Hello,

We build robot arms for timber workshops and sell them through dealers. Their customers want to wind hollow veneer columns without laying tape by hand. Please design a six-axis robot arm with a head that feeds, glues, lays and cuts veneer tape, a stand for the column, and a first former. We expect to sell 400 sets a year.

The arm must carry 40 kg at 2.55 m, measured to the wrist centre. The load's centre may lie 150 mm ahead of the flange and 100 mm to the side. The flange is ISO 9409-1-100-6-M8. Moving alone, the three large joints should reach 150 degrees a second and the wrist joints 220. Many shops put a second stand behind the arm, so it must swing half a turn either way.

Columns are 3 m long and up to 1 m across, with a waist of about 250 mm. They have two crossed layers of ten beech tapes, each 48 x 0.5 mm. Tape should go down at 0.4 m/s, within 2 mm of its line, under up to 150 N. One reel must last a layer.

Standing still, everything should fit on 5 x 3 m of floor and weigh less than 2 tonnes. The arm may be bolted down, but the column stand must move aside without floor bolts. Fine wood dust must stay out of gears and wiring. Our 400 V controller has its own cabinet. Air comes at 6 bar, and glue from the ceiling at up to 50 bar. If power fails, no joint may drop, and a fitter must be able to free any arm joint separately.

This is an upper-middle-priced product: reliability comes before the last saving, but cost counts. Our trade is cast and machined machinery. At this volume we can't pay for permanent casting moulds, and a few fitters with one hoist do the assembly.

Regards

**Design reasoning**

**What the column asks of the layout**

The column is longer than the arm's reach, so I first ask whether the arm or the column should move. If the column stands still, the head must work behind its wide end. With a 3 m column of 1 m across, 1,500 mm in front of the arm, the surface there is already about 2,460 mm from axis 1, against a reach of 2,552. The arm would have to be almost straight, and the column is in its way. So the column turns.

A rail under the arm would reach the ends easily, but it costs another drive, mass and floor. Without it, the farther end's near side is about 2,000 mm from axis 1 in plan. The laying roller sits up to 317 mm from the wrist centre. With 400 mm of height difference, the wrist is then about 2,180 mm from the shoulder, and the links give 1,095 + 1,282 = 2,377 mm. A fixed arm will do.

The arm stands on a 1,490 x 1,050 mm welded platform with a 40 mm top plate, thick enough to tap for the base's six M16 screws. It can't stand loose: platform, base and frame resist tipping with about 3.8 kN m, and the shoulder can give 7.8. Floor anchors take 7,849 / 1.0 / 2 = 3.9 kN each, even ignoring weight.

The column stand has two posts joined by a beam, on levelling feet. A 170 N push 1.55 m up gives 264 N m; 660 kg on a half-width of 305 mm resists with about 1,970.

**Holding 40 kg at full stretch**

I estimate the lower arm at 65 kg, the arm housing with its reducer and motors at 90, and forearm and wrist at 25 each. With the payload's centre 150 mm ahead of the flange, the shoulder holds 9.81 x (40 x 2.66 + 25 x 2.3 + 25 x 1.8 + 90 x 1.1 + 65 x 0.5), about 3,340 N m. The elbow holds about 1,090.

A hollow cycloidal reducer rated at 1,200 N m suits axes 1 and 3, and lets cables through. The shoulder needs a solid unit of 3,700 N m. The common 20 N m motor gives only 0.85 x 20 x 162 = 2,754 N m there, so motor 2 gets a stack 25 mm longer: 25.5 N m at the shaft, 3,511 at the joint. That leaves 5%, and the valves and hoses on the arm use part of it.

The third hollow reducer turns the column. It is far too strong for that job, but it saves a separate type of drive.

The lower arm is carried on one side, which leaves the shoulder motor in line on the other. The price is twist: 180 kg about 180 mm off the arm's centre is 318 N m. In bending, a 194 x 131 mm iron box with 9 mm walls sees 7,849,000 x 97 / 28,400,000 = 27 MPa at the shoulder's peak torque.

A fixed stop on axis 1 would steal travel: two 26 mm pins meeting at a 205 mm radius lose 7 degrees each way. One pin therefore stands on a slide with 32 mm of travel either way, worth almost 9 degrees, so the stop comes just past 180.

**Driving the wrist from behind the elbow**

Motors in the wrist would shorten the gearing. But two of about 4 kg each, moved 1.45 m outward, add 114 N m at the shoulder, two thirds of its margin. I put all three behind the elbow. Axis 4 turns a hollow shaft on tapered bearings 258 mm apart; about 840 N m of bending loads the rear one with 3.3 kN. Inside run a 25 mm tube for axis 5 and a 15 mm shaft for axis 6, each ending in spur and bevel gears.

The ratios are 60.7, 61.6 and 67.4. With 2.8 N m motors, axes 4 and 5 give 144 and 147 N m, against about 119 from the offset payload plus a few from the wrist itself. But axis 6's torque reacts on axis 5 through the bevel gears: with the payload's centre out to the side, motor 5 must hold 112 + 39 / 1.25, about 143 N m at the joint, plus the same few. That leaves it nothing to spare. Axis 6 is limited by its gearing to 68 N m and needs 39. With the winding head, at most 15 kg at 0.28 m makes 41 N m, and 170 N at the roller, 115 mm off the axis, adds 20.

The shafts couple the joints. With axes 4, 5 and 6 at full speed in the worst directions, motor 6 would need about 6,580 rpm, and it is a 5,000 rpm motor. The controller's settings hold it to that, which slows such moves to three quarters.

**Laying tape**

Reel, feed, knife, glue and laying roller sit along one 25 mm plywood plate, routed and light. The reel holds 0.785 x (190² - 76²) / 0.5, or 47.6 m; ten tapes take about 37. A 40 mm rubber-faced roller on a stepper feeds 0.50 m/s at four turns a second.

A square knife edge would meet all 24 mm² of tape at once. Mine is raked 6 mm in 52, so it cuts about 4 mm of width, or 1.1 mm², at a time. Even at beech's tensile strength, about 135 MPa, that takes 150 N; the 25 mm air cylinder pushes 290. Twelve 2 mm holes spread the glue. The laying roller is 50 mm wide, to press the whole tape; at 170 N its axle sees 77 MPa at the 8 mm step, where the screw's 4.2 mm core hole still runs.

The former has sixteen rows of MDF ribs, two ribs to a row, slotted into seven rings on an 80 mm aluminium tube. Laser cutting lets the column's shape change without tooling. At the waist the tapes lie at about 49 degrees, so 0.4 m/s needs about 135 degrees a second from the stand; it has 180.

**Making, wiring and fitting**

Base, frame, lower arm, wrist and both column heads are sand-cast ductile iron. Arm housing, forearm and large covers are sand-cast A356, to save weight beyond the elbow. Patterns and cores suit 400 a year. They ask for draft, normally 1.5 degrees, and about 4 mm of stock on machined faces. The lower arm's stop lugs are much thicker than its 9 mm wall and need chills. Motor housings are sawn from extrusions, most flat parts are laser-cut, and most gears are hobbed, case-hardened and ground. Reducers, bearings, bevel sets and the motors' active parts are bought.

The harness rises through axis 1's 62 mm bore as two bundles, 23 and 27 mm, loops past the shoulder, and enters the housing through the elbow. The drive shafts take the middle of the forearm and leave no way through the wrist, so the head's lines run outside in a conduit that slides through a guide.

Motors, wrist and upper arm are built on the bench and hoisted on. Most press fits are made there too, while an anvil can reach the shaft. The two input wheels and the inner shaft's rear wheel must go on in place, warm onto cold shafts: 170 K opens a 14 mm bore by 0.027 mm, against 0.02 of interference. So must the cross bevel, inside the tilt housing: with 0.03 mm on a 16 mm bore, it needs about 200 K. The wrist is packed with grease.

**Against the brief**

- Reach: met, 2,552 mm. Payload: missed until axis 5 is stronger. On estimated masses the shoulder has 5% to spare and the elbow 9%, before valves and hoses are added, and axis 5 has next to nothing. The parts must be weighed before release: if they are too heavy, the shoulder needs a still longer stack, and past 3,700 N m a larger reducer as well; the elbow needs a larger reducer past 1,200. Motor 5 needs a longer stack too and, as its gears bear only 150 N m, stronger gears; their size, and whether the wrist has room for them, must be worked out.
- Flange: met, with six M8 threads on a 100 mm circle, a 63 mm recess and an 8 mm dowel. Joint speeds: met singly, at 175 degrees a second for the large joints and 250, 250 and 360 in the wrist; the fastest motor turns 175 x 162 / 6 = 4,725 of its 5,000 rpm.
- Half a turn either way: met at the joint. The harness's twist and the reach of the glue hose from the ceiling are to be tested. The hose hangs 1,400 mm in front of the arm, so a stand behind needs another hook or a swinging boom.
- Column: diameter met, with 740 mm of radius above the beam; waist met, about 253 mm. Length met: 3.06 m is wound, and the ribs carry the tape over 3 m of it; the last 60 mm, at the small end, is sawn off. Ribs over only 2.6 m would leave the column itself hanging free at its ends. The ribs' tips are eased by 0.4 mm, so that they don't mark the tape. The chucks' jaws stay at least 200 mm clear of them. The head can touch forearm and guide rod, so the controller lets it turn all round only with axis 5 within 40 degrees of straight; other paths are to be tested.
- Reel: met, 47.6 m against about 37. Tape speed: the feed gives 0.50 m/s; glue flow is to be tested. Pressing force: met for 170 N at 45 degrees to the tape's run on the head, which leaves axis 6 about 7 N m for the pull of conduit and glue hose, still to be measured. A push straight back along the tape could overload that joint, so I bar it from the paths.
- Tape within 2 mm: missed on this former; for the arm to be tested, and doubtful. Play of 0.08 mm at the last bevel's 25 mm radius is 0.77 mm at the roller, other gears add to it, and the joints have no output encoders. The tube may sag 0.8 to 4.1 mm, depending on how firmly the chucks hold it. Between ribs at the flare, tape could flatten by nearly 10 mm. The ribs must stand closer, at a spacing worked out for each diameter: the waist has no room for as many as the flare needs, so some must stop short of it. The sag is measured on each former and goes into the paths. If the roller still strays past 2 mm, the joints need output encoders, at extra cost and with the wrist's cables outside.
- Floor: met, about 4.5 x 2.5 m. Mass: met, about 1,670 kg; thick walls in base and frame may add 45.
- Stand free of floor bolts: met, as its weight resists tipping with 1,970 N m against 264. Moving it aside isn't shown: at 660 kg it needs wheels or lifting points, which aren't drawn yet.
- Power failure: holding is met. The shoulder brake holds 32 x 162 = 5,184 N m against 3,340, axis 5's 4 x 61.6 = 246 against about 143, and every arm joint has a brake. Freeing is met only in part: six buttons release the brakes singly. They need 24 V, and after a power cut the fitter would have to bring a supply, so the set includes a charged 24 V, 1.2 Ah battery for the controller's cabinet. In a power cut it feeds only these buttons, and holds a large joint's brake open, at 0.9 A, for half an hour. With its brake open, the shoulder or elbow falls under its load, so the arm must be slung or propped first. Freeing one of the coupled wrist joints can also turn the next. A cure would take motors in the wrist, which the shoulder can hardly carry: can your fitters work with that?
- Dust: gears have lip seals, O-rings or sealant, to be tested. Each cover over wiring, but for the motors' own, closes on a 1 mm rubber gasket, as bare faces would let fine dust through. The posts that carry the rear and elbow covers are faced 0.3 mm short, so that the screws squeeze the rubber. The motors' housings are set on sealant at both ends. Foam cord and silicone close the slit, 4 to 12 mm high, where cables pass up into the rear cover; nothing moves there. The brake buttons have rubber caps, and the plug of the feed's stepper is sealed in with silicone. For the wiring the need is missed at one place: where the harness leaves axis 1's bore, it needs a soft seal that lets it twist. The seal's shape and wear must be worked out on the twisting harness.
- Supplies: met, with 400 V motors, 6 bar air and a 60 bar glue valve.
- No permanent casting moulds: met. Assembly with one hoist: to be tested. Price: not costed; quotes for castings, reducers and motors must settle it.
- Reliability: not shown. The lives of gears, bearings and harness must be worked out for your customers' daily hours, which I need from you.

The model that follows doesn't have the closer ribs, the column stand's wheels or lifting points, the seal at axis 1's bore or the stronger motor 5 and gears yet. That seal, motor 5 and its gears, the weighing, the lives of gears, bearings and harness, your answer on the wrist joints and the 2 mm test, which may call for encoders, hold up the arm's release; the wheels or lifting points hold up the stand's, and the former holds up that test and the first column.

design.py (build123d, millimetres) builds the pieces and their assembly, and ends with product, the parts list, where each made piece names the folder of its shop programs. Its other words: bodies: what moves as one, the first standing still; joins: how the copies of a body hold; joints: a tree, each at 0 in the pose drawn; couples: gears, screws, belts and cables; followers: pushed along until they touch; springs: their two ends; cables: drawn only; order: each copy with the way it comes from, and how far; show: about six seconds of the product at work; stands: false if it is held, hung or bolted down; mounted: what a wall, door or bench holds; pushed: stays until it is moved on; yearly: how many are made in a year; spec: the ratings, loads, sizes and flows of such a product; drives: what moves each axis; tools: tool points with their payload; harnesses: wires and cables with their ends, holds and runs, cut to length; tolerances: datums, sizes and fits that matter, by piece. Part 1 of 5:

FILE: design.py
"""Six-axis arm, 40 kg at 2.55 m, with a veneer winding head, on its platform behind a headstock and tailstock positioner."""

import functools
import math
from bisect import bisect
from contextlib import contextmanager
from itertools import accumulate
from types import SimpleNamespace as Sizes

from build123d import *


def polar(r, angle, about=(0, 0)):
    return (about[0] + r * math.cos(math.radians(angle)), about[1] + r * math.sin(math.radians(angle)))


def ring(d, count, first=0, about=(0, 0)):
    return [polar(d / 2, first + 360 * k / count, about) for k in range(count)]


def grid(w, h, about=(0, 0)):
    return [(about[0] + i * w / 2, about[1] + j * h / 2) for i, j in ((1, 1), (-1, 1), (-1, -1), (1, -1))]


# ---- Axes
SHOULDER = (175, 495)
LOWER_ARM = 1095
ELBOW = (0, -175)  # seen from axis 4
FOREARM = 1270
FLANGE = 135
POSE = {1: -40, 2: 0, 3: 27, 4: 53, 5: 97, 6: -43}
RANGE = {1: (-180, 180), 2: (-90, 150), 3: (-180, 75), 4: (-400, 400), 5: (-125, 120), 6: (-400, 400)}
SPEED = {1: 175, 2: 175, 3: 175, 4: 250, 5: 250, 6: 360}

# ---- Fits and standard sizes
CENTRE = [(0, 0)]
DRAFT = 1.5
STOCK = 4  # on cast faces that are machined
LEAD_IN = 0.5
SLIP = 0.04  # comes off a small pilot
EASY = 0.12  # comes off a large pilot that enters a milled seat
JOURNAL = 0.012  # goes on a shaft under a bearing, k5
TIGHT = 0.02  # goes on a shaft under a pressed wheel
BOND = 0.02  # play for retaining compound, at a bearing ring that no anvil can back
PITCH = {3: 0.5, 4: 0.7, 5: 0.8, 6: 1, 8: 1.25, 10: 1.5, 12: 1.75, 16: 2, 20: 1.5}
CLEAR = {3: 3.4, 4: 4.5, 5: 5.5, 6: 6.6, 8: 9, 10: 11, 12: 13.5, 16: 17.5}
HEAD = {3: 5.5, 4: 7, 5: 8.5, 6: 10, 8: 13, 10: 16, 12: 18, 16: 24}  # ISO 4762
WASHERS = {5: (5.3, 15, 1.2), 8: (8.4, 24, 2), 10: (10.5, 30, 2.5)}  # ISO 7093
KEY = Sizes(w=5, h=3, length=10, sunk=1.9, hub=1.2)  # DIN 6885-3
OUTER_KEY, INPUT_KEY = (Sizes(**vars(KEY) | dict(length=length)) for length in (12, 25))  # of the outer shaft and the input wheels
WHEEL_KEY = Sizes(w=5, h=5, length=12, sunk=3, hub=2.3)  # DIN 6885-1, for shafts of 12 to 17
MAIN_KEY = Sizes(w=6, h=6, length=14, sunk=3.5, hub=2.8)  # DIN 6885-1, for shafts of 17 to 22
CORD = Sizes(d=1.5, width=2, depth=1.15)  # O-ring and its groove, ISO 3601-2
GASKET = 1  # thickness of the rubber sheet under each cover over wiring, but for the motors' own
BEARINGS = {  # bore, outside, width
    "688": (8, 16, 5), "6000": (10, 26, 8), "6003": (17, 35, 10), "6201": (12, 32, 10), "6204": (20, 47, 14), "6205": (25, 52, 15), "6805": (25, 37, 7),
    "7002": (15, 32, 9), "7004": (20, 42, 12), "71910": (50, 72, 12), "32916": (80, 110, 20), "32018": (90, 140, 32)}
SEALS = {20: (30, 5), 25: (40, 7), 50: (62, 5), 60: (72, 8), 70: (85, 8), 105: (140, 12)}  # shaft: outside, width; DIN 3760

# ---- Gears: module, teeth, profile shift, width
gear = lambda m, z, shift, width: Sizes(m=m, z=z, shift=shift, width=width, tip=m * (z + 2 + 2 * shift))
apart = lambda a, b: a.m * (a.z + b.z) / 2
MAIN_PINION, CENTRE_GEAR = gear(2, 22, 0, 16), gear(2, 90, 0, 16)
WRIST_PINION, WHEEL_91, WHEEL_104 = gear(1.25, 13, 0.3, 12), gear(1.25, 91, -0.3, 12), gear(1.25, 104, -0.3, 12)
LAY_PINION, TUBE_WHEEL = gear(1.5, 12, 0.4, 24), gear(1.5, 104, -0.4, 24)
SHAFT_GEAR, INPUT_WHEEL = gear(1.25, 30, 0, 12), gear(1.25, 42, 0, 12)
BEVEL_PINION, CROWN = gear(2, 12, 0.3, 18), gear(2, 66, -0.3, 18)
CROSS_BEVEL, SPINDLE_BEVEL = gear(2.5, 16, 0, 11), gear(2.5, 20, 0, 11)
CROSS_SEAT, SPINDLE_SEAT = 16, 22  # their bores; shrunk on, keyed and set with retaining compound
BACKLASH = 0.08
LAPPED = 0.04  # a bevel gear's share of the backlash
SHIM = 0.5  # behind one gear of each bevel pair; chosen in thickness to set the backlash
SHAFTS = {5: 25, 6: 15}  # the concentric shafts in the forearm
SHAFT_KEYS = {5: (OUTER_KEY, OUTER_KEY), 6: (WHEEL_KEY, KEY)}  # at their rear and front ends
WHEELS = {  # teeth, bore, hub, length, key
    "Main pinion": (MAIN_PINION, 20, 0, 16, MAIN_KEY), "Wheel 91": (WHEEL_91, SHAFTS[6], 26, 14, WHEEL_KEY), "Wheel 104": (WHEEL_104, SHAFTS[5], 0, 12, OUTER_KEY),
    "Outer shaft gear": (SHAFT_GEAR, SHAFTS[5], 33, 14, OUTER_KEY), "Inner shaft gear": (SHAFT_GEAR, SHAFTS[6], 22, 16, KEY), "Input wheel": (INPUT_WHEEL, 14, 24, 29, INPUT_KEY)}

# ---- Servo motors: z runs rearward from the mounting face
MAIN = Sizes(name="Main", side=146, notch=24, pilot=110, circle=165, screw=10, screw_length=35, flange=20, front="6205", rear="6204", bore=130, gap=88, core=30, collar=33,
             stack=(40, 130), shield=146, shield_fit=0.09, hub=18, key=MAIN_KEY, brake=(100, 32), brake_screw=5, tail=12, resolver=52, back=214, cover=15, cover_play=0.08, tie=6, ties=grid(128, 72), tie_length=220, lead_way=((22, 50), 9))
WRIST = Sizes(name="Wrist", side=80, notch=14, pilot=70, circle=90, screw=6, screw_length=25, flange=16, front="7004", rear="7002", bore=64, gap=38, core=22, collar=26,
              stack=(30, 86), shield=100, shield_fit=0.06, hub=14, key=KEY, brake=(58, 24), brake_screw=3, tail=8, resolver=26, back=150, cover=12, cover_play=0.06, tie=4, ties=grid(68, 38), tie_length=150, lead_way=((0, -29.5), 5))
LONGER = 25  # motor 2 is a main motor with a longer stack
LONG = Sizes(**vars(MAIN) | dict(name="Shoulder", stack=(MAIN.stack[0], MAIN.stack[1] + LONGER), shield=MAIN.shield + LONGER, back=MAIN.back + LONGER, tie_length=MAIN.tie_length + LONGER))
MOTORS = {m.name: m for m in (MAIN, LONG, WRIST)}
RATINGS = {"Main": (20, 45, 14), "Shoulder": (25.5, 57, 18), "Wrist": (2.8, 8, 3)}  # N m rated and peak, which go with the stack's length, and A
motor_of = lambda k: WRIST if k in (4, 5, 6) else LONG if k == 2 else MAIN
PILOT = 6  # length of a motor's pilot
SPIGOT = 3  # length of the ring that centres a motor's cover, and with it the resolver, in the housing
main_sockets = lambda m: {"power": (22, m.back - 26), "signal": (-22, m.back - 26)}  # on the housing's +Y side
WRIST_SOCKETS = {"power": (0, -25), "signal": (0, 25)}  # in the end cover

# ---- Hollow reducer of axes 1 and 3 and the headstock: levels from its output face toward the motor
HOLLOW = Sizes(ratio=36.75, d=250, pilot=200, carrier=176, tube=70, bore=62, flange=(35, 55), end=67, gear=71, room=90, motor=114,
               carrier_bolts=ring(142, 9), offset=apart(MAIN_PINION, CENTRE_GEAR))
case_bolts = lambda toward=0, about=(0, 0): ring(230, 14, toward, about)[1:]  # none beside the pinion

# ---- Shoulder reducer: levels along y
SOLID = Sizes(ratio=162, d=300, pilot=240, carrier=214, face=20, flange=(-108, -78), end=-116, motor=70, case_bolts=ring(276, 16, 11.25), carrier_circle=180, seal=100)

# ---- Base and frame
BASE = Sizes(top=130, parting=35, front=280, back=-396, half=256, foot=33, niche=200, plug=132)
BASE_BOLTS = [(228, 0), (262, 0), *grid(40, 456, (-170, 0))]
PEDESTAL = Sizes(d=364, pilot=262, rim=148, top=180, bolts=ring(340, 16, 11.25))  # carries reducer 1
PANEL = Sizes(w=280, h=170, t=4, earth=(100, -8), z=104, screws=[*grid(260, 150), (0, 75), (0, -75)])
DECK = PEDESTAL.top + HOLLOW.motor
SKIRT = 166
STOP_PIN = Sizes(d=20, at=(205, 0), lug=218, length=76, sunk=22)
STOP_SLIDE = Sizes(level=116, w=38, length=224, t=25, bush=18, screws=[(0, 62), (0, -62)], travel=32)  # the frame's pin drags it along, so that axis 1 stops just past 180 either way
BARREL = 169
BUFFER = Sizes(d=30, h=30, stud=16, shoulder=[polar(179, a, SHOULDER) for a in (193, -73)], y=-74, elbow=[polar(150, a, ELBOW) for a in (2, 73)], seat=-100)  # steel-cored end stops
FRAME_PLUGS = [("+Y", 144, (0, 259), 55), ("+X", 314, (36, SHOULDER[1] + 17), 104)]  # side, level, place, depth to the oil

# ---- Lower arm: rows are height, inner and outer side, back and front, fullness
ARM_ROWS = [(0, 116, 240, -96, 96, 4.5), (150, 113, 243, -100, 100, 4.5), (470, 114, 245, -97, 97, 4.5), (720, 127, 246, -89, 89, 4.5), (920, 143, 246, -82, 82, 4.5), (LOWER_ARM, 149, 244, -78, 78, 4.5)]
ARM = Sizes(wall=9, outer=-250, head=-143, foot_seat=-134, head_seat=-165, window=164, cover=188, cover_circle=177)
ARM_LUGS = [Sizes(root=-120, end=-84, z=187, w=44, h=34), Sizes(root=-149, end=-117, z=LOWER_ARM - 151, w=36, h=30)]  # they meet the dampers of axes 2 and 3
OVALS = Sizes(w=44, h=84, places=[(480, -116), (722, -131)])  # height and face of the two cable windows

# ---- Arm housing: x along axis 4; rows are x, top and bottom (downward), right and left, fullness
HOUSING_ROWS = [(-104, -145, 90, -113, 113, 6), (-40, -145, 90, -113, 113, 6), (40, -145, 90, -113, 113, 6), (150, -140, 90, -110, 110, 5), (225, -128, 89, -102, 102, 3.5), (272, -90, 87, -88, 88, 2), (308, -85, 85, -85, 85, 2)]
HOUSING = Sizes(back=-94, plate=15, floor=0, nose=300, rim=114, wall=5)
MOTOR_FACE = HOUSING.back - HOUSING.plate
ELBOW_PINION = -4  # its angle about axis 3
TUB = [(215, -93, 25), (-240, -93, 30), (-240, -252, 70), (10, -305, 300), (215, -268, 50)]
BACK = [(113, -87, 42), (113, 142, 42), (0, 145, 500), (-113, 142, 42), (-113, -87, 42), (0, -90, 500)]
REAR_COVER = Sizes(rim=4, end=8, outside=1.1, inside=1.8)  # walls and drafts: it freezes from the rim toward the riser
POST = 235  # length of the posts that carry both covers; they are faced 0.3 shorter than drawn, so that the screws squeeze the gaskets
LAY = polar(apart(LAY_PINION, TUBE_WHEEL), 60)  # the lay shaft of axis 4
WRIST_MOTORS = {4: polar(apart(WRIST_PINION, WHEEL_91), 270, LAY), 5: polar(apart(WRIST_PINION, WHEEL_104), 125), 6: polar(apart(WRIST_PINION, WHEEL_91), 205)}
WHEEL_X = {4: -89, 5: -59, 6: -74}  # rear face of the wheel that each wrist motor turns
PLATE_SCREWS = [(93, 122), (-93, 122), (-20, 133), (-101, 45), (101, 0), (90, -64), (-60, -78)]  # of the wrist motors' plate
PLATE_DOWELS = [(-55, 130), (98, -35)]
DOWEL_HOLE = 6.03  # the dowels are pressed into the housing, and the plate slides onto them
REAR_POSTS = [(72, 100), (-60, 114), (-5, -58)]
ELBOW_POSTS = [(-208, -114), (-180, -225), (10, -264)]
ELBOW_PLUG = Sizes(level=ARM.head + HOLLOW.motor - 4, at=(-50, -135))  # fills and drains reducer 3, under the elbow cover
CABLE_PORT = Sizes(at=(-146, 55), d=64)
TUBE = Sizes(neck=115, shim=0.5, wheel=-28, rear=4, front=256, flange=(303, 320), bore=50, wheel_bolts=ring(64, 8), bolts=ring(136, 10), pilot=110)  # the hollow shaft of axis 4

# ---- Wrist: x from the wrist centre
FORK = Sizes(back=-175, pilot=154, floor=-136, cheek=74.5, window=135, gap=44.5, chamber=51.5, bearing=52, crown=69, face=74, offset=apart(SHAFT_GEAR, INPUT_WHEEL), nose_bearing=-70,
             bolts=[polar(70, a + b) for a in (45, 75, 105, 135) for b in (0, 180)], cover_screws=ring(142, 8, 22.5), crown_screws=ring(112, 8), keeper=[(0, 26), (0, -26)])
FORK_ROWS = [(-183, -81, 81, -81, 81, 2), (-156, -82, 82, -81, 81, 2), (-136, -82, 82, -68, 68, 2.5), (-116, -80, 80, -56, 56, 3.5), (-80, -76, 76, -58, 58, 4), (-30, -72, 72, -64, 64, 4)]
INPUT_X = {5: -170, 6: -153}  # rear face of each input gear pair
TILT = Sizes(r=43, side=42, seat=46, nose=104, bolts=ring(38, 9), cap_screws=ring(86, 6, 30), spindle_end=110, spindle_bolts=ring(34, 6))
TRUNNION = Sizes(foot=39, top=FORK.crown - 3, circle=43, count=6, access=12)  # the hollow one; its screws go in through holes in the cross shaft's disc
TRUNNION_SCREWS = ring(TRUNNION.circle, TRUNNION.count, 30)
TOOL = Sizes(d=125, recess=63, bolts=ring(100, 6, 30), dowel=[(50, 0)])  # ISO 9409-1-100-6-M8

# ---- Boards and harness clamps
BOARDS = {"Measurement board": Sizes(w=120, h=64, at=(-50, 22), off=12), "Brake board": Sizes(w=120, h=40, at=(-50, -38), off=10)}  # on the connector plate
board_holes = lambda b, about=(0, 0): grid(b.w - 9, b.h - 9, about)
POWER_INLET = Sizes(at=(65, 32), w=66, h=36, screws=grid(83, 32, (65, 32)))  # size 10 B bulkhead housing
PANEL_SOCKETS = {"signal": (32, -35), "user": (66, -35), "air": (100, -35)}
BUTTONS = [(-40 + 16 * k, 9) for k in range(6)]
SERIAL = ["+24V", "0V", "TX+", "TX-", "RX-", "RX+"]
BRAKE_IN = ["+24V_BRAKE", "RELEASE", "0V_BRAKE"]
BRAKE_OUT = [f"BRAKE{k}" for k in POSE] + ["0V_BRAKE"] * 6
resolver_nets = lambda k: ["EXC", "REF", f"SIN{k}", "REF", f"COS{k}", "REF"]
RESOLVER_PLUGS = {plug: [net for k in axes for net in resolver_nets(k)] for plug, axes in (("J2", (1, 2, 3)), ("J3", (4, 5, 6)))}
CLAMP = Sizes(stem=45, width=20, wall=4)
BASE_CLAMP = (-90, 0)
BASE_FLOOR = 20
FRAME_CLAMPS = [("+Z", DECK - 8, (0, 118)), ("+Y", 28, polar(150, 155, SHOULDER)), ("+Z", SHOULDER[1] + 152, (SHOULDER[0] + 60, 10))]  # side, level, place
ARM_CLAMP = -238
TUB_CLAMP = (-95, -190)

# ---- Dress pack, on the left of the arm housing
USER_PORTS = Sizes(face=-238, at={"user": (70, -145), "air": (70, -180)})
DRESS = Sizes(seat=106, face=126, t=8, posts=[(20, 85), (130, 85), (-25, -40), (170, -25)], outline=[(250, -60, 8), (340, -10, 8), (340, 54, 8), (250, 80, 20), (250, 175, 8), (-200, 175, 8), (-290, 130, 8), (-290, -20, 8), (-80, -60, 8)],
              rail=(-190, 250, 155), valves=(75, 10), modules=[(-115, 95), (-230, 85)], regulator=(-170, 10), blocks=[(325, 22), (195, 22)])
CONDUIT = 38.5
GUIDE_ROD = Sizes(d=25, wall=4, y=156, z=22, ends=(180, 1010), reach=56, holders={"Conduit clamp": (371, CONDUIT, 90), "Conduit guide": (700, 66, 45)})  # place, bore, slope; the conduit slides through the guide

# ---- Winding head: z from the tool flange, x up the plate; the tape runs down it, and round the laying roller onto the former
TAPE = Sizes(w=48, t=0.5, y=250, z=72)
HEAD_PLATE = Sizes(back=16, face=41, outer=103, bolts=ring(100, 6),
                   outline=[(-70, -70, 60), (70, -70, 60), (215, 130, 40), (425, 150, 50), (425, 270, 50), (230, 306, 40), (10, 306, 30), (-78, 240, 12)])
REEL = Sizes(at=(345, 205), d=250, guard=4, core=76, roll=190, screws=ring(50, 3))
ROLLER = Sizes(d=40, core=34, length=42, laying_length=TAPE.w + 2, feed=(160, 270), counter=(160, 230), laying=(-67, 230))  # the laying roller stands proud of the plate
SPRING_BAR = Sizes(at=(150, 172), w=16, levels=(TAPE.z - 26, TAPE.z + 26))  # seats the nip springs
NIP = Sizes(spring=8, wire=1.2, lift=2, sleeve=(5, 0.45))  # sleeves on the guide screws end the counter roller's lift
HEAD_SPACERS = [(200, 228), (202, 292)]
GUIDE = Sizes(ends=(102, 134), screws=[(120, 236), (120, 264)], anvil=[(15, -14), (15, 14)])
KNIFE = Sizes(at=(90, 178), stroke=10, screws=[(76, 178), (104, 178)], edge=((70.5, -26), (64.5, 26)), bevel=25)  # the raked edge cuts 4 mm of the tape at a time
GLUE = Sizes(at=(58, 283), screws=[(46, 283), (70, 283)], holes=12, hole=2, gasket=0.5)  # valve and nozzle bar
GLUE_HOOK = [-143, -1400, 2530]
TRAY_SCREWS = [(-5, 268), (15, 268)]
HOSE_POST = Sizes(at=(20, 150), length=200, turn=32)

# ---- Platform and positioner
PLATFORM = Sizes(w=1490, d=1050, y=-110, top=160, t=40)
POSITIONER = Sizes(at=(-75, -1500), axis=1055, post=2040, side=180, foot=145, top=820, output=1955, beam=120, beam_z=255,
                   head_bolts=grid(60, 110, (-20, 0)), foot_bolts=grid(150, 240), beam_bolts=grid(150, 100), plate_bolts=ring(280, 6))
FOOT = [(120, -350, 50), (120, 350, 50), (-100, 350, 50), (-100, 170, 40), (-170, 100, 40), (-590, 100, 50), (-590, -100, 50), (-170, -100, 40), (-100, -170, 40), (-100, -350, 50)]
LEVELLERS = [(10, -305), (10, 305), (-545, 0)]
TAIL = (24, 132)  # the tailstock's bearing faces
HOOD_SCREWS = [(-50, 50), (50, 50)]
CHUCK_BOLTS = ring(200, 3, 30)
CORE_TUBE = Sizes(d=80, length=3750)

# ---- Former and veneer: x from the positioner's middle
FORMER = [(-1400, 256), (-1150, 204), (-860, 158), (-560, 132), (-270, 128), (30, 150), (320, 200), (620, 282), (915, 378), (1205, 470)]  # x, radius
RIB = Sizes(count=16, t=10, depth=80, ends=(-1440, 1560), split=-270, ease=(0.4, 100))  # they carry the column's 3 m; the tape past the small end is sawn off. ease: how far the tips fall away, and over what length
RINGS = {"Small end ring": -1400, "Neck ring": -1020, "Left waist ring": -330, "Right waist ring": -210, "Cone ring": 400, "Flare ring": 960, "Large end ring": 1520}
STRIP = Sizes(count=10, paper=0.05, clairaut=95, ends=(-1500, 1560))  # radius x sine of the winding angle stays constant along a geodesic; two even layers


# ---- Sculpted bodies
def section(x, y0, y1, z0, z1, n, mid, slope, side):
    """The outline across X at x: y0 to y1 wide at height mid, z0 to z1 high. n: 2 an ellipse, 3 full, 6 nearly square; (above, below) if they differ. Both halves lean in from mid by slope, the draft."""
    y, half, edges = (y0 + y1) / 2, (y1 - y0) / 2, []
    for high, power in zip((z1 - mid, z0 - mid), n if isinstance(n, tuple) else (n, n)):
        if abs(high) < 1e-6:
            edges.append(Edge.make_line((x, y1, mid), (x, y0, mid)))
            continue
        lean = min(slope * abs(high), 0.6 * half)
        turns = [k * math.pi / 400 for k in range(401)]
        rise = [abs(math.sin(t)) ** (2 / power) if 0 < k < 400 else 0 for k, t in enumerate(turns)]
        fine = [Vector(x, y + (half - lean * r) * math.copysign(abs(math.cos(t)) ** (2 / power), math.cos(t)), mid + high * r) for t, r in zip(turns, rise)]
        run = [0, *accumulate((b - a).length for a, b in zip(fine, fine[1:]))]
        spots = [(bisect(run, s := run[-1] * k / 12) - 1, s) for k in range(1, 12)]
        points = [fine[0], *(fine[i] + (fine[i + 1] - fine[i]) * ((s - run[i]) / (run[i + 1] - run[i])) for i, s in spots), fine[-1]]
        ways = [Vector(0, -lean, way * high).normalized() * (run[-1] / 12) for way in (1, -1)]
        edges.append(Edge.make_spline(points, ways, parameters=list(range(13)), scale=False))
    return Wire([edges[side < 0], Edge.make_line((x, y0, mid), (x, y1, mid))] if side else edges)


def rounded(s, depth, how):
    """Rows that close the end s over depth: a "dome", a barrel about "y" or "z" (which narrows at its tip, for draft), or "flat" with an edge of that radius."""
    x, y0, y1, z0, z1, n, mid = s
    y, out = (y0 + y1) / 2, []
    for f in (0.12, 0.2, 0.3, 0.4, 0.5, 0.6, 0.7, 0.8, 0.87, 0.93, 0.97, 0.99, 1):
        fy, fz = {"dome": (f, f), "y": (1, f), "z": (f, 1 - (1 - f) ** 4 * 1.3), "flat": (1, 1)}[how]
        edge = abs(depth) * (1 - f) * (how == "flat")
        out.append((x + depth * (1 - math.sqrt(1 - f * f)), y + (y0 - y) * fy + edge, y + (y1 - y) * fy - edge, mid + (z0 - mid) * fz + edge, mid + (z1 - mid) * fz - edge, n, mid))
    return out


def even(rows):
    """Rows at even steps, on curves that pass through the given ones and never overshoot them: a loft through uneven sections bulges."""
    flat = [(*r[:5], *(r[5] if isinstance(r[5], tuple) else (r[5], r[5])), r[6]) for r in rows]
    steps = [math.hypot(b[0] - a[0], max(abs(v - u) for u, v in zip(a[1:5], b[1:5]))) for a, b in zip(flat, flat[1:])]
    rates = [[(v - u) / h for u, v in zip(a, b)] for a, b, h in zip(flat, flat[1:], steps)]
    slopes = [rates[0], *([2 * p * q / (p + q) if p * q > 0 else 0 for p, q in zip(a, b)] for a, b in zip(rates, rates[1:])), rates[-1]]
    out, count = [], min(max(round(sum(steps) / 15), 20), 40)
    for i in range(count):
        s, k = i * sum(steps) / (count - 1), 0
        while k < len(steps) - 1 and s > steps[k]:
            s, k = s - steps[k], k + 1
        t, h = s / steps[k], steps[k]
        r = [(1 + 2 * t) * (1 - t) ** 2 * a + t * (1 - t) ** 2 * h * p + t * t * (3 - 2 * t) * b + t * t * (t - 1) * h * q for a, b, p, q in zip(flat[k], flat[k + 1], slopes[k], slopes[k + 1])]
        out.append((*r[:5], (r[5], r[6]), r[7]))
    return out


def laid(rows, wall, start, end, past):
    rows = [(*r[:5], r[5] if len(r) > 5 else 2.5, r[6] if len(r) > 6 else (r[3] + r[4]) / 2) for r in rows]
    if wall:
        slope = lambda k, i: (rows[min(k + 1, len(rows) - 1)][i] - rows[max(k - 1, 0)][i]) / (rows[min(k + 1, len(rows) - 1)][0] - rows[max(k - 1, 0)][0])
        rows = [(r[0], *(r[i] + wall * math.hypot(1, slope(k, i)) * (1 if i % 2 else -1) for i in range(1, 5)), *r[5:]) for k, r in enumerate(rows)]
    for way, how in ((1, start), (-1, end)):
        first, rest = (rows[0], rows[1:]) if way > 0 else (rows[-1], rows[-2::-1])
        first = (first[0] + way * (wall if how else -past * bool(wall)), *first[1:])
        rows = ((rounded(first, way * max(how[0] - wall, 1), how[1]) if how else [first]) + rest)[::way]
    return even(rows)


def body(rows, wall=0.0, start=None, end=None, side=0, past=1.0, draft=1.5, at=Plane.XY):
    """A smooth solid along X through rows (x, y0, y1, z0, z1, n, mid); n and mid may be left off; mid = z0 (a flat bottom) is for solid bodies with square or dome ends only.
    start, end: (depth, "dome", "y", "z" or "flat") closes that end inside the first or last x, round or with an edge radius, and the next row lies further in than depth; None cuts it square and leaves it open.
    With wall: the room inside, which runs past an open end. side: 1 or -1 gives only what lies above or below mid; a room then reaches 1 past it, so that a half shell is the one less the other. at: where X, Y and Z lie."""
    rows = [(*r[:6], r[6] - side * bool(wall)) for r in laid(rows, wall, start, end, past)]
    near = [(rows[max(k - 1, 0)], rows[min(k + 1, len(rows) - 1)]) for k in range(len(rows))]
    steep = [min(math.hypot(1, max(abs(b[1] - a[1]), abs(b[2] - a[2])) / (b[0] - a[0])), 4) for a, b in near]
    return Solid.make_loft([at * section(*r, math.tan(math.radians(draft)) * s, side) for r, s in zip(rows, steep)])


# ---- Features. A side is the way a face looks; places on it are (y, z), (x, z) or (x, y).
WAYS = {"+X": (1, 0, 0), "-X": (-1, 0, 0), "+Y": (0, 1, 0), "-Y": (0, -1, 0), "+Z": (0, 0, 1), "-Z": (0, 0, -1)}
FEATURES, RECIPES = [[]], {}


def piece(make):
    """Builds a piece once, and keeps its list of features with it."""
    @functools.cache
    @functools.wraps(make)
    def built(*sizes):
        FEATURES.append([])
        part = make(*sizes)
        RECIPES[id(part)] = FEATURES.pop()
        return part
    return built


def feature(kind, **sizes):
    FEATURES[-1].append(Sizes(kind=kind, **sizes))


def point(side, level, at=(0, 0)):
    return Vector({"X": (level, *at), "Y": (at[0], level, at[1]), "Z": (*at, level)}[side[1]])


def on(side, level=0, at=(0, 0)):
    """A place on a face, with its z looking out of that face."""
    return Plane(point(side, level, at), x_dir=(0, 1, 0) if side[1] == "X" else (1, 0, 0), z_dir=WAYS[side]).location


def sign(side):
    return 1 if side[0] == "+" else -1


def outline(corners, side="+Z", level=0):
    """A face from its corners, (u, v) or (u, v, radius)."""
    spots, bends = [point(side, level, c[:2]) for c in corners], []
    for k, (here, corner) in enumerate(zip(spots, corners)):
        a, b = (spots[k - 1] - here).normalized(), (spots[(k + 1) % len(spots)] - here).normalized()
        r, half = corner[2] if len(corner) > 2 else 0, math.radians(a.get_angle(b)) / 2
        bends.append([here + a * (r / math.tan(half)), here + (a + b).normalized() * (r / math.sin(half) - r), here + b * (r / math.tan(half))] if r else [here])
    edges = []
    for bend, following in zip(bends, bends[1:] + bends[:1]):
        edges += [Edge.make_three_point_arc(*bend)] if len(bend) > 1 else []
        edges += [Edge.make_line(bend[-1], following[0])] if (following[0] - bend[-1]).length > 1e-6 else []
    return Face(Wire(edges))


def oblong(w, h, r=0, about=(0, 0)):
    return [(*corner, r) for corner in grid(w, h, about)]


def span(u0, u1, v0, v1, r=0):
    return oblong(u1 - u0, v1 - v0, r, ((u0 + u1) / 2, (v0 + v1) / 2))


def prism(corners, low, high, side="+Z"):
    return Solid.extrude(outline(corners, side, low), point(side, high - low))


def rod(d, low, high, side="+Z", at=(0, 0)):
    return Solid.make_cylinder(d / 2, high - low, Plane(on(side, low, at)))


def spun(corners, side="+Z", at=(0, 0)):
    """A body of revolution from corners (radius, level) or (radius, level, fillet)."""
    return Solid.revolve(outline(corners, "+Y"), 360, Axis.Z).moved(on(side, 0, at) * Rot(0, 0, 37))


def drafted(corners, side, low, parting, high, draft=DRAFT, edge=0):
    """A prism that is widest at the parting; edge rounds its high end."""
    middle, way, halves = outline(corners, side, parting), Vector(WAYS[side]), []
    for end in (low, high):
        if end != parting:
            toward = way * (end - parting)
            half = Solid.extrude_taper(middle if middle.normal_at().dot(toward) > 0 else outline(corners[::-1], side, parting), toward, draft)
            halves.append(half.fillet(edge, half.faces().sort_by(Axis((0, 0, 0), way))[-1].edges()) if edge and end == high else half)
    return halves[0].fuse(*halves[1:]) if halves[1:] else halves[0]


def ridged(shape, along, low, high, pull):
    """The shape between two levels, its end faces rising by the draft toward a parting through the origin."""
    reach = max(abs(v.dot(Vector(WAYS[pull]))) for v in (shape.bounding_box().min, shape.bounding_box().max)) + 1
    rise = reach * math.tan(math.radians(DRAFT))
    roof = prism([(low, -reach), (high, -reach), (high + rise, 0), (high, reach), (low, reach), (low - rise, 0)], -2000, 2000)
    return (shape & roof.moved(Plane((0, 0, 0), x_dir=WAYS[along], z_dir=Vector(WAYS[along]).cross(Vector(WAYS[pull]))).location)).solid()


def sink(kind, side, level, d, depth, at, profile, **more):
    cutter = Solid.revolve(outline(profile, "+Y"), 360, Axis.Z)
    add([cutter.moved(on(side, level, spot) * Rot(0, 0, 53)) for spot in at], mode=Mode.SUBTRACT, clean=False)
    feature(kind, side=side, level=level, d=d, depth=depth, at=list(at), **more)


def seat(side, level, d, depth, at=CENTRE, cored=0, fit=True):
    """A bored recess; one that fits has a lead-in. cored: the opening that is there already."""
    mouth = [(d / 2, -LEAD_IN), (d / 2 + LEAD_IN, 0)] if fit else [(d / 2, 0)]
    sink("seat", side, level, d, depth, at, [(0, 0), (0, -depth), (d / 2, -depth), *mouth], cored=cored, island=0, fit=fit)


def moat(side, level, d, island, depth, at=CENTRE):
    """A ring-shaped recess that leaves a boss or pilot standing."""
    sink("seat", side, level, d, depth, at, span(island / 2, d / 2, -depth, 0), cored=0, island=island, fit=False)


def spot_face(side, level, d, stock=2 * STOCK, at=CENTRE, cored=0):
    seat(side, level + sign(side) * stock, d, stock, at, cored, fit=False)


def pocket(side, level, w, h, r, depth, at=(0, 0), through=False, faced=False):
    add(prism(oblong(w, h, r, at), level, level - sign(side) * depth, side), mode=Mode.SUBTRACT, clean=False)
    feature("pocket", side=side, level=level, w=w, h=h, r=r, depth=depth, at=[at], through=through, faced=faced)


def drilled(side, level, d, depth, at=CENTRE, kind="drill"):
    """Through holes; kind "flat" has a flat floor, "ream" is reamed."""
    sink(kind, side, level, d, depth, at, span(0, d / 2, -depth, 0), blind=False)


def blind(kind, side, level, d, core, depth, past, at):
    tip = core / 2 * math.tan(math.radians(20))
    sink(kind, side, level, d, depth, at, [(0, 0), (0, -depth - past - tip), (core / 2, -depth - past), (core / 2, -depth), (d / 2, -depth), (d / 2, 0)], blind=True, drill=depth + past + tip)


def tapped(side, level, d, depth, at=CENTRE, through=False):
    if through:
        drilled(side, level, d, depth, at, "tap")
    else:
        blind("tap", side, level, d, d - PITCH[d], depth, 2 * PITCH[d], at)


def dowelled(side, level, d, depth, at=CENTRE):
    blind("ream", side, level, d, d - 0.2, depth, 1, at)


def counterbored(side, level, screw, depth, sunk, at):
    drilled(side, level, HEAD[screw] + (2 if screw > 6 else 1), sunk, at, "flat")
    drilled(side, level - sign(side) * sunk, CLEAR[screw], depth - sunk, at)


def countersunk(side, level, screw, depth, at):
    """For ISO 10642 heads."""
    d, mouth = CLEAR[screw], 2.25 * screw
    sink("drill", side, level, d, depth, at, [(0, 0), (0, -depth), (d / 2, -depth), (d / 2, (d - mouth) / 2), (mouth / 2, 0)], blind=False, countersink=mouth)


def stepped(start, rows, edge, outward):
    """Corners (radius, z) along rows (diameter, to z) or (diameter, diameter, to z), with a chamfer on every outside corner."""
    line, z = [], start
    for *ds, end in rows:
        line += [p for p in ((ds[0] / 2, z), (ds[-1] / 2, end)) if p not in line[-1:]]
        z = end
    far = -1e3 * outward
    line, out = [(far, start), *line, (far, z)], []
    for a, (r, z), b in zip(line, line[1:], line[2:]):
        if r and a[1] == z and b[0] == r and (r - a[0]) * outward > 0:
            c = min(edge, abs(r - a[0]) / 2)
            out += [(r - c * outward, z), (r, z + c)]
        elif r and b[1] == z and a[0] == r and (r - b[0]) * outward > 0:
            c = min(edge, abs(r - b[0]) / 2)
            out += [(r, z - c), (r - c * outward, z)]
        else:
            out.append((r, z))
    return out


def turned(start, outside, inside=None, edge=LEAD_IN, mode=Mode.ADD):
    """A stepped body about Z; rows as for stepped, diameter 0 where it is solid."""
    outer, inner = stepped(start, outside, edge, 1), stepped(start, inside or [(0, outside[-1][-1])], edge, -1)
    revolve(outline(outer + inner[::-1] if all(r for r, z in inner) else outer + solid_core(inner)[::-1], "+Y"), Axis.Z, mode=mode)
    feature("turned", outer=outer, inner=inner)


def solid_core(inner):
    return [p for k, p in enumerate(inner) if p[0] or k in (0, len(inner) - 1) or inner[k - 1][0] or inner[k + 1][0]]


def cord_groove(d, z):
    revolve(outline(span(d / 2 - CORD.depth, d / 2 + 1, z - CORD.width / 2, z + CORD.width / 2), "+Y"), Axis.Z, mode=Mode.SUBTRACT)
    feature("groove", d=d, root=d - 2 * CORD.depth, low=z - CORD.width / 2, high=z + CORD.width / 2)


def key_seat(d, z, size=KEY):
    """For a parallel key on the shaft's +X side."""
    pocket("+X", d / 2 + 0.5, size.w, size.length, size.w / 2, size.sunk + 0.5, (0, z))


def keyway(d, low, high, size=KEY):
    add(prism(span(0, d / 2 + size.hub, -size.w / 2, size.w / 2), low, high), mode=Mode.SUBTRACT)
    feature("keyway", w=size.w, to=d / 2 + size.hub, low=low, high=high)


def plate(shape, t, holes=(), windows=()):
    """A flat blank on z = 0: corners, a diameter or a face; holes as (diameter, places); windows as corners."""
    face = shape if isinstance(shape, Face) else outline(shape) if isinstance(shape, list) else Face(Wire.make_circle(shape / 2))
    cuts = [Face(Wire.make_circle(d / 2, Plane((*spot, 0)))) for d, spots in holes for spot in spots] + [outline(w) for w in windows]
    face = face.cut(*cuts).face() if cuts else face
    extrude(face, t, dir=(0, 0, 1))
    feature("plate", face=face, t=t)


def bar(length, **section):
    """A length of stock along Z from 0."""
    s = Sizes(**section)
    if s.type in ("round", "tube"):
        face = Face(Wire.make_circle(s.d / 2), [Wire.make_circle(s.d / 2 - s.wall)] if s.type == "tube" else [])
    elif s.type == "polygon":
        face = Face(outline(s.outline).outer_wire(), [outline(hole).outer_wire() for hole in s.holes])
    else:
        face = Face(outline(oblong(s.w, s.h, s.r)).outer_wire(), [outline(oblong(s.w - 2 * s.wall, s.h - 2 * s.wall, s.r - s.wall)).outer_wire()] if s.type == "box" else [])
    extrude(face, length, dir=(0, 0, 1))
    feature("bar", section=section, length=length)


def flank(m, z, shift, backlash=BACKLASH):
    """Radii and half angles of an involute tooth at its foot, middle and tip, and the root radius."""
    pressure, involute = math.radians(20), lambda a: math.tan(a) - a
    root, tip, base = m * (z / 2 - 1.25 + shift), m * (z / 2 + 1 + shift), m * z / 2 * math.cos(pressure)
    half = lambda r: (math.pi / 2 + 2 * shift * math.tan(pressure) - backlash / m) / z + involute(pressure) - involute(math.acos(base / r))
    foot = max(root, base)
    return [(r, math.degrees(half(r))) for r in (foot, 0.55 * foot + 0.45 * tip, tip)], root


def toothed(g, low):
    """Cuts a spur gear's gaps from z = low; one tooth points along +X."""
    side, root = flank(g.m, g.z, g.shift)
    left, right = ([polar(r, a) for r, a in side], [polar(r, 360 / g.z - a) for r, a in side])
    floor = [left[0], polar(root, side[0][1]), polar(root, 360 / g.z - side[0][1]), right[0]] if root < side[0][0] else [left[0], right[0]]
    mouth = [left[2], polar(g.tip / 2 + g.m, 180 / g.z), right[2]]
    edges = [Edge.make_three_point_arc(*left), Edge.make_three_point_arc(*right), *(Edge.make_line(a, b) for run in (floor, mouth) for a, b in zip(run, run[1:]))]
    gap = Solid.extrude(Face(Wire(edges)), (0, 0, g.width))
    add([gap.moved(Location((0, 0, low), 360 * k / g.z)) for k in range(g.z)], mode=Mode.SUBTRACT, clean=False)
    feature("teeth", gear=g, low=low)


def bevel(g, mate, hub):
    """A straight bevel gear with its apex at the origin and its back toward +Z. hub: corners (radius, z) from the rim's back round to the bore."""
    cone, length = math.atan2(g.z, mate.z), g.m * math.hypot(g.z, mate.z) / 2
    virtual = g.z / math.cos(cone)
    side, root = flank(g.m, virtual, g.shift, LAPPED)
    run, rise = Vector(math.sin(cone), 0, math.cos(cone)), Vector(math.cos(cone), 0, -math.sin(cone))
    spot = lambda u, v, k: (run * length + rise * (u - g.m * virtual / 2) + Vector(0, v, 0)) * k
    ends, toe = [], 1 - g.width / length
    for k in (1, toe):
        left, right = ([spot(*polar(r, s * a), k) for r, a in side] for s in (1, -1))
        foot = [left[0], *(spot(root - 0.8, s * polar(*side[0])[1], k) for s in (1, -1)), right[0]]
        ends.append(Wire([Edge.make_three_point_arc(*left), Edge.make_line(left[2], right[2]), Edge.make_three_point_arc(*right), *(Edge.make_line(a, b) for a, b in zip(foot, foot[1:]))]))
    small, large = spot(root, 0, toe - 0.008), spot(root, 0, 1.008)
    add(spun([(small.X, small.Z), (large.X, large.Z), *hub, (hub[-1][0], small.Z)]))
    tooth = Solid.make_loft(ends, ruled=True)
    add([tooth.moved(Rot(0, 0, 360 * k / g.z)) for k in range(g.z)], clean=False)


def reducer_seat(side, face, at, toward, pads=False):
    """All that a hollow reducer and its motor need in a casting. side: the way the output looks; face: the output's level."""
    back, level = ("-" if side[0] == "+" else "+") + side[1], lambda t: face - sign(side) * t
    motor, shoulder = polar(HOLLOW.offset, toward, at), HOLLOW.flange[1]
    seat(side, level(shoulder), HOLLOW.pilot, HOLLOW.end + 1 - shoulder, [at], cored=176)
    seat(side, level(HOLLOW.end + 1), CENTRE_GEAR.tip + 6, HOLLOW.room - HOLLOW.end - 1, [at], cored=56, fit=False)
    seat(side, level(HOLLOW.room), *SEALS[HOLLOW.tube], [at], cored=56)
    seat(side, level(HOLLOW.room + 8), HOLLOW.tube + 4, HOLLOW.motor - HOLLOW.room - 1.5, [at], cored=56, fit=False)
    tapped(side, level(shoulder), 10, 18, case_bolts(toward, at))
    if pads:
        spot_face(back, level(HOLLOW.motor), MAIN.pilot + 14, STOCK, [motor])
        drilled(back, level(HOLLOW.motor + STOCK), 30, STOCK, ring(MAIN.circle, 4, 45, motor), "flat")
    else:
        pocket(back, level(HOLLOW.motor + 8), MAIN.side + 3, MAIN.side + 3, 11, 8, motor)
    seat(back, level(HOLLOW.motor), MAIN.pilot, PILOT + 1, [motor])
    seat(back, level(HOLLOW.motor - PILOT - 1), MAIN_PINION.tip + 4, HOLLOW.motor - PILOT - HOLLOW.gear + 1, [motor], fit=False)
    tapped(back, level(HOLLOW.motor), MAIN.screw, 17.5, ring(MAIN.circle, 4, 45, motor))


def reducer_room(skirt, depth):
    """Corners of the core for that seat, with its two prints; levels as in HOLLOW."""
    shoulder, floor = HOLLOW.flange[1] - STOCK, HOLLOW.room - STOCK
    return [(0, shoulder - depth), (skirt + 2, shoulder - depth), (skirt, shoulder, 4), (92, shoulder), (90, floor, 4), (32, floor), (30, HOLLOW.motor + 36), (0, HOLLOW.motor + 36)]


# ---- Castings: each has its outer body with stock, and its cores with their prints
@functools.cache
def base_casting():
    z, back = BASE.parting, BASE.back - 60
    drum = spun([(0, 8), (241, 8), (243, z), (238, 104, 16), (200, BASE.top + STOCK, 10), (0, BASE.top + STOCK)])
    box = drafted(span(back, -245, -150, 150, 24), "+Z", 8, z, 200, draft=1, edge=12)
    tunnel = drafted(span(-300, -100, -140, 140, 20), "+Z", 9, z, 118, edge=12)
    toe = drafted(span(170, BASE.front, -50, 50, 18), "+Z", -STOCK, z, z + 1)
    horn = drafted(span(178, 262, -48, 48, 14), "+Z", z, z, 149, draft=4, edge=4)
    niche = drafted(span(BASE.niche - 3, 330, -34, 34, 12), "+Z", z + 1, 170, 170, draft=2)
    heels = [drafted(oblong(120, 130, 22, (-160, s * (BASE.half - 65))), "+Z", -STOCK, z, z + 1) for s in (1, -1)]
    ribs = [drafted(oblong(22, 80, 9, (-116, s * 212)), "+Z", z, z, 96, draft=4, edge=3) for s in (1, -1)]
    room = spun([(0, 20), (226, 20, 10), (222, 100, 16), (126, 100), (124, 175), (0, 175)]).cut(prism(span(180, 300, -52, 52, 14), 0, 200))
    ways = [prism(span(-300, -120, -124, 124, 12), 21, 99), prism(span(BASE.back + 16, -262, 22, 186, 10), -132, 132, "+Y"), prism(span(-119, 119, 40, 168, 8), BASE.back - 10, -340, "+X")]
    behind = prism(span(back - 10, BASE.back, -200, 200), 0, 230)  # the core's print, which leaves the connector face without draft
    return drum.fuse(box.cut(behind), tunnel, toe, horn, *heels, *ribs).cut(niche), [room.fuse(*ways, (box & behind).solid())]


def casting(made):
    outer, cores = made
    add(outer, clean=False)
    for core in cores:
        add(core, mode=Mode.SUBTRACT, clean=False)


@piece
def make_base():
    with BuildPart() as base:
        casting(base_casting())
        for foot in ((225, 0), (-160, BASE.half - 65), (-160, 65 - BASE.half)):
            pocket("-Z", -STOCK, 130, 140, 11, STOCK, foot)
        spot_face("+Z", BASE.top, PEDESTAL.d + 6, 30, cored=240)
        seat("+Z", BASE.top, PEDESTAL.pilot, 6, cored=240)
        tapped("+Z", BASE.top, 10, 20, PEDESTAL.bolts)
        spot_face("+Z", BASE.foot, 32, 4, BASE_BOLTS)
        drilled("+Z", BASE.foot, CLEAR[16], BASE.foot, BASE_BOLTS)
        drilled("+Z", BASE_FLOOR + 2, 18, 3, [BASE_CLAMP], "flat")
        tapped("-Z", 8, 8, BASE_FLOOR - 8, [BASE_CLAMP], through=True)
        pocket("+Z", STOP_SLIDE.level + 20, STOP_SLIDE.w + 4, STOP_SLIDE.length + 2 * STOP_SLIDE.travel + 10, 11, 20, (-STOP_PIN.at[0], 0))
        tapped("+Z", STOP_SLIDE.level, 10, 17, [(-STOP_PIN.at[0], y) for x, y in STOP_SLIDE.screws], through=True)
        pocket("+Z", 56, 24, 110, 11, 56, (BASE.front + 10, 0))
        tapped("-X", BASE.back, 6, 10, [(y, z + PANEL.z) for y, z in PANEL.screws])
        spot_face("+X", BASE.niche - 4, 30, 4, [(0, BASE.plug)])
        tapped("+X", BASE.niche - 4, 12, 12, [(0, BASE.plug)], through=True)
    return base.part


@functools.cache
def pedestal_casting():
    low, rim, top = BASE.top - 5 - STOCK, PEDESTAL.rim + 2, PEDESTAL.top + STOCK
    return spun([(0, top), (92, top), (100, rim + 8, 6), (146, rim + 1, 20), (PEDESTAL.d / 2 + 2.9, rim + 1), (PEDESTAL.d / 2 + 3, rim - 1), (PEDESTAL.d / 2 + 2, low), (104, low), (96, rim - 1, 8), (0, rim - 1)]), []


@piece
def make_pedestal():
    with BuildPart() as pedestal:
        casting(pedestal_casting())
        drilled("+Z", PEDESTAL.top + 8, 6, 42, ring(90, 6, 10), "clamping")
        spot_face("-Z", BASE.top - 5, PEDESTAL.d + 6, STOCK, cored=170)
        moat("-Z", BASE.top - 5, PEDESTAL.d + 6, PEDESTAL.pilot - EASY, 5)
        moat("-Z", BASE.top - 2, PEDESTAL.d + 33, PEDESTAL.d, 32)
        counterbored("-Z", 148, 12, PEDESTAL.top - 148 + STOCK, 10, HOLLOW.carrier_bolts)
        spot_face("+Z", PEDESTAL.top, 196, STOCK)
        seat("+Z", PEDESTAL.top, HOLLOW.tube, 32)
        counterbored("+Z", PEDESTAL.rim + 3, 10, PEDESTAL.rim + 3 - BASE.top, 3, PEDESTAL.bolts)
    return pedestal.part


@functools.cache
def frame_casting():
    skirt = spun([(0, 150), (162, 150), (162, 178, 6), (153, 196, 30), (149, 280, 14), (128, 300), (0, 300)])
    neck_rows = [(222, 60, 130, -66, 66, 3, 0), (255, 46, 172, -78, 78, 3, 0), (295, 42, 208, -76, 72, 3.5, 0), (340, 42, 250, -72, 44, 4, 0), (390, 46, 290, -70, 26, 4, 0), (440, 56, 304, -66, 18, 4, 0)]
    neck = body(neck_rows, at=Plane((0, 0, 0), x_dir=(0, 0, 1), z_dir=(0, 1, 0)))
    mouth, top = SOLID.flange[1] + 3, SOLID.motor + STOCK
    barrel = spun([(0, mouth), (BARREL - 3, mouth, 5), (BARREL, 0), (BARREL - 2, 26, 12), (140, 38, 8), (134, 50, 6), (114, 54, 6), (112, top), (0, top)], "+Y", SHOULDER)
    pad = drafted(span(-194, -30, 246, DECK + 6, 10), "+Y", -82, 0, 82)
    lug = drafted(span(130, 228, STOP_PIN.lug - 3, 252, 8), "+Y", -22, 0, 22)
    ears = [spun([(0, BUFFER.y - 2), (18, BUFFER.y - 2), (20, 0), (19.5, 14, 8), (0, 14)], "+Y", at) for at in BUFFER.shoulder]
    gear_room = ridged(spun(reducer_room(130, 120)).moved(Pos(0, 0, PEDESTAL.top)), "+Z", 120, DECK + 30, "+Y")
    shoulder_room = spun([(0, mouth - 60), (124, mouth - 60), (130, mouth), (126, SOLID.face - STOCK, 6), (44, SOLID.face - STOCK), (40, top + 40), (0, top + 40)], "+Y", SHOULDER)
    sump = body(neck_rows, 16, at=Plane((0, 0, 0), x_dir=(0, 0, 1), z_dir=(0, 1, 0))) & prism([(70, 294), (114, 294), (114, 268), (270, 268), (270, 430), (70, 430)], -80, 80, "+Y")
    return ridged(skirt, "+Z", SKIRT - 2, DECK - 6, "+Y").fuse(neck, barrel, pad, lug, *ears), [gear_room, shoulder_room.fuse(sump.solid())]


@piece
def make_frame():
    with BuildPart() as frame:
        casting(frame_casting())
        spot_face("-Z", SKIRT, 330, cored=255)
        spot_face("-Z", PEDESTAL.top + HOLLOW.flange[1], HOLLOW.d + 4, 6, cored=176)
        reducer_seat("-Z", PEDESTAL.top, (0, 0), 180)
        drilled("-Z", STOP_PIN.lug - 4, 30, 4, [STOP_PIN.at], "flat")
        dowelled("-Z", STOP_PIN.lug, STOP_PIN.d, STOP_PIN.sunk + 1, [STOP_PIN.at])
        seat("-Y", SOLID.face - STOCK, SOLID.carrier, STOCK, [SHOULDER], cored=80)
        seat("-Y", SOLID.face, SOLID.seal, CORD.depth, [SHOULDER], cored=80, fit=False)
        spot_face("+Y", SOLID.motor, 230, STOCK, [SHOULDER], cored=76)
        seat("+Y", SOLID.motor, MAIN.pilot, PILOT + 1, [SHOULDER], cored=76)
        tapped("+Y", SOLID.motor, MAIN.screw, 18, ring(MAIN.circle, 4, 45, SHOULDER))
        counterbored("+Y", SOLID.motor, 16, SOLID.motor - SOLID.face, 18, shoulder_bolts(SHOULDER))
        pocket("+Z", SHOULDER[1] + BARREL, 110, 130, 11, 6, (SHOULDER[0], -25))  # the frame stands on this flat while it is bored
        for side, level, at, depth in FRAME_PLUGS:
            oil_port(side, level, at, depth)
        for side, level, at in FRAME_CLAMPS:
            stud_seat(side, level, [at], stock=14)
        stud_seat("-Y", BUFFER.y, BUFFER.shoulder, BUFFER.d + 2, 3, BUFFER.stud)
    return frame.part


def shoulder_bolts(about=(0, 0)):
    return [polar(SOLID.carrier_circle / 2, 90 * k + a, about) for k in range(4) for a in (-22, 0, 22)]


def oil_port(side, level, at, depth):
    drilled(side, level + sign(side) * 30, 30, 30, [at], "flat")
    tapped(side, level, 12, 13, [at])
    drilled(side, level, 8, depth, [at])


def stud_seat(side, level, at, d=18, stock=24, stud=8):
    drilled(side, level + sign(side) * stock, d, stock, at, "flat")
    tapped(side, level, stud, max(12, stud + 1), at)


@functools.cache
def lower_arm_casting():
    upright, head, out = Plane((0, 0, 0), x_dir=(0, 0, 1), z_dir=(1, 0, 0)), (0, LOWER_ARM), ARM.outer
    foot_hub = spun([(0, -95), (158, -95), (158, -137, 6), (124, -139, 8), (116, -215, 80), (98, out - 10), (0, out - 10)], "+Y")
    head_hub = spun([(0, -130), (96, -130), (99, -200, 200), (96, out - 10), (0, out - 10)], "+Y", head)
    hubs = [ridged(foot_hub, "+Y", out - 2, SOLID.flange[0] + 2, "+X"), ridged(head_hub, "+Y", out - 2, ARM.head + 2, "+X")]
    lugs = [drafted(span(lug.root, lug.end, lug.z - lug.h / 2, lug.z + lug.h / 2, 5), "+X", -lug.w / 2, 0, lug.w / 2) for lug in ARM_LUGS]
    flanges = [rod(312, -139.5, -90, "+Y"), rod(186, ARM.head_seat - 3, -90, "+Y", head)]
    foot_room = spun([(0, -60), (76, -60), (76, -141), (108, -141, 6), (104, -212, 40), (78, out + 14), (78, out - 50), (0, out - 50)], "+Y")
    head_room = spun([(0, -100), (30, -100), (30, ARM.head_seat - 4), (86, ARM.head_seat - 4, 4), (86, out + 26), (78, out + 18), (78, out - 50), (0, out - 50)], "+Y", head)
    prints = [drafted(span(-160, -80, z - 34, z + 34, 8), "+X", -12, 0, 12) for z, y in OVALS.places]
    room = body(ARM_ROWS, ARM.wall, at=upright).cut(*flanges).fuse(ridged(foot_room, "+Y", out - 44, -66, "+X"), ridged(head_room, "+Y", out - 44, -106, "+X"), *prints)
    return body(ARM_ROWS, at=upright).fuse(*hubs, *lugs), [room]


@piece
def make_lower_arm():
    head = (0, LOWER_ARM)
    with BuildPart() as arm:
        casting(lower_arm_casting())
        spot_face("+Y", SOLID.flange[0], 322, cored=146)
        seat("+Y", SOLID.flange[0], SOLID.pilot, SOLID.flange[0] - SOLID.end + 1, cored=146)
        spot_face("+Y", ARM.head, 200, at=[head], cored=56)
        seat("+Y", ARM.head, HOLLOW.tube, 28, [head], cored=56)
        for z, y in OVALS.places:
            pocket("+Y", y + 8, OVALS.w + 10, OVALS.h + 10, OVALS.w / 2 + 5, 8, (0, z))
            pocket("+Y", y, OVALS.w, OVALS.h, OVALS.w / 2, 14, (0, z))
        spot_face("-Y", ARM.outer, 212, at=[(0, 0), head], cored=150)
        seat("-Y", ARM.outer, ARM.window, 26, [(0, 0), head], cored=150, fit=False)
        tapped("-Y", ARM.outer, 5, 9, ring(ARM.cover_circle, 4, 45) + ring(ARM.cover_circle, 4, 45, head))
        counterbored("-Y", ARM.outer, 12, SOLID.flange[0] - ARM.outer, ARM.foot_seat - ARM.outer, SOLID.case_bolts)
        counterbored("-Y", ARM.head_seat - 6, 12, ARM.head - ARM.head_seat + 6, 6, [(x, LOWER_ARM + z) for x, z in HOLLOW.carrier_bolts])
        drilled("+Y", ARM_CLAMP + 3, 18, 3, [(0, OVALS.places[1][0])], "flat")
        tapped("-Y", ARM.outer, 8, ARM_CLAMP - ARM.outer, [(0, OVALS.places[1][0])], through=True)
    return arm.part


SIDEWAYS = Plane((0, 0, 0), x_dir=(1, 0, 0), z_dir=(0, 1, 0))

def inset(corners, by):
    """A convex outline, anticlockwise, moved inward."""
    out = []
    for a, b, c in zip(corners[-1:] + corners, corners, corners[1:] + corners[:1]):
        u, v = ((Vector(p[:2]) - Vector(b[:2])).normalized() for p in (a, c))
        moved = Vector(b[:2]) + (u + v).normalized() * (by / math.sin(math.radians(u.get_angle(v)) / 2))
        out.append((moved.X, moved.Y, b[2] - by))
    return out


@functools.cache
def arm_housing_casting():
    face, floor, rim = ARM.head + HOLLOW.flange[1], ARM.head + HOLLOW.motor, HOUSING.rim + STOCK
    upper = ridged(body(HOUSING_ROWS, at=SIDEWAYS), "+X", HOUSING.back - 2, HOUSING.nose - 24, "+Y")
    nose = ridged(spun([(0, 240), (91, 240), (91, 280), (86, 310), (0, 310)], "+X"), "+X", 244, HOUSING.nose + 2, "+Y")
    tub = drafted(TUB, "+Y", -56, 0, rim, draft=1)
    web = drafted(span(-88, 205, -110, -40, 10), "+Y", -54, 0, 100)
    barrel = spun([(0, face - STOCK), (127, face - STOCK), (129, 0), (126, 12), (0, 12)], "+Y", ELBOW)
    bulge = drafted(oblong(110, 76, 37, polar(HOLLOW.offset + 8, ELBOW_PINION, ELBOW)), "+Y", BUFFER.seat - 2, -50, -50, draft=4)
    x0, x1 = HOUSING.back - 50, HOUSING.floor - STOCK
    bore = spun([(0, x0 - 9), (84, x0 - 9), (82, 1, 3), (72, 1), (69, x1), (50, x1), (50, 34), (68, 60, 20), (68, 225, 20), (60, 244), (60, TUBE.front + STOCK), (65, TUBE.front + STOCK), (66, 360), (0, 360)], "+X")
    gear_room = bore.fuse(rod(122, x0 - 9, x1 - 1, "+X", LAY), rod(84, x0 - 9, x1 - 2, "+X", (-50, 76)))
    chamber = body(HOUSING_ROWS, 9, at=SIDEWAYS) & prism(span(30, 228, -79, 150, 12), -120, 120, "+Y")
    gear_room = gear_room.fuse(chamber.solid().cut(rod(272, -120, -60, "+Y", ELBOW), rod(44, -120, -72, "+Y", BUFFER.elbow[1]), *(rod(24, 86, 120, "+Y", at) for at in DRESS.posts)))
    motor = polar(HOLLOW.offset, ELBOW_PINION, ELBOW)
    pads = [rod(d, floor - 3, floor + STOCK, "+Y", at) for d, spots in ((MAIN.pilot + 12, [motor]), (26, ring(MAIN.circle, 4, 45, motor)), (14, [*ELBOW_POSTS, TUB_CLAMP])) for at in spots]
    tub_room = drafted(inset(TUB, 7), "+Y", floor - 2, 0, rim + 40, draft=1).cut(*pads).fuse(rod(48, floor - 40, 0, "+Y", motor))
    elbow_room = spun([(0, face - 50), (88, face - 50), (92, face - STOCK), (90, ARM.head + HOLLOW.room - STOCK, 4), (32, ARM.head + HOLLOW.room - STOCK), (32, 0), (0, 0)], "+Y", ELBOW)
    return upper.fuse(nose, tub, web, barrel, bulge), [ridged(gear_room, "+X", x0, 350, "+Y"), tub_room.fuse(elbow_room)]
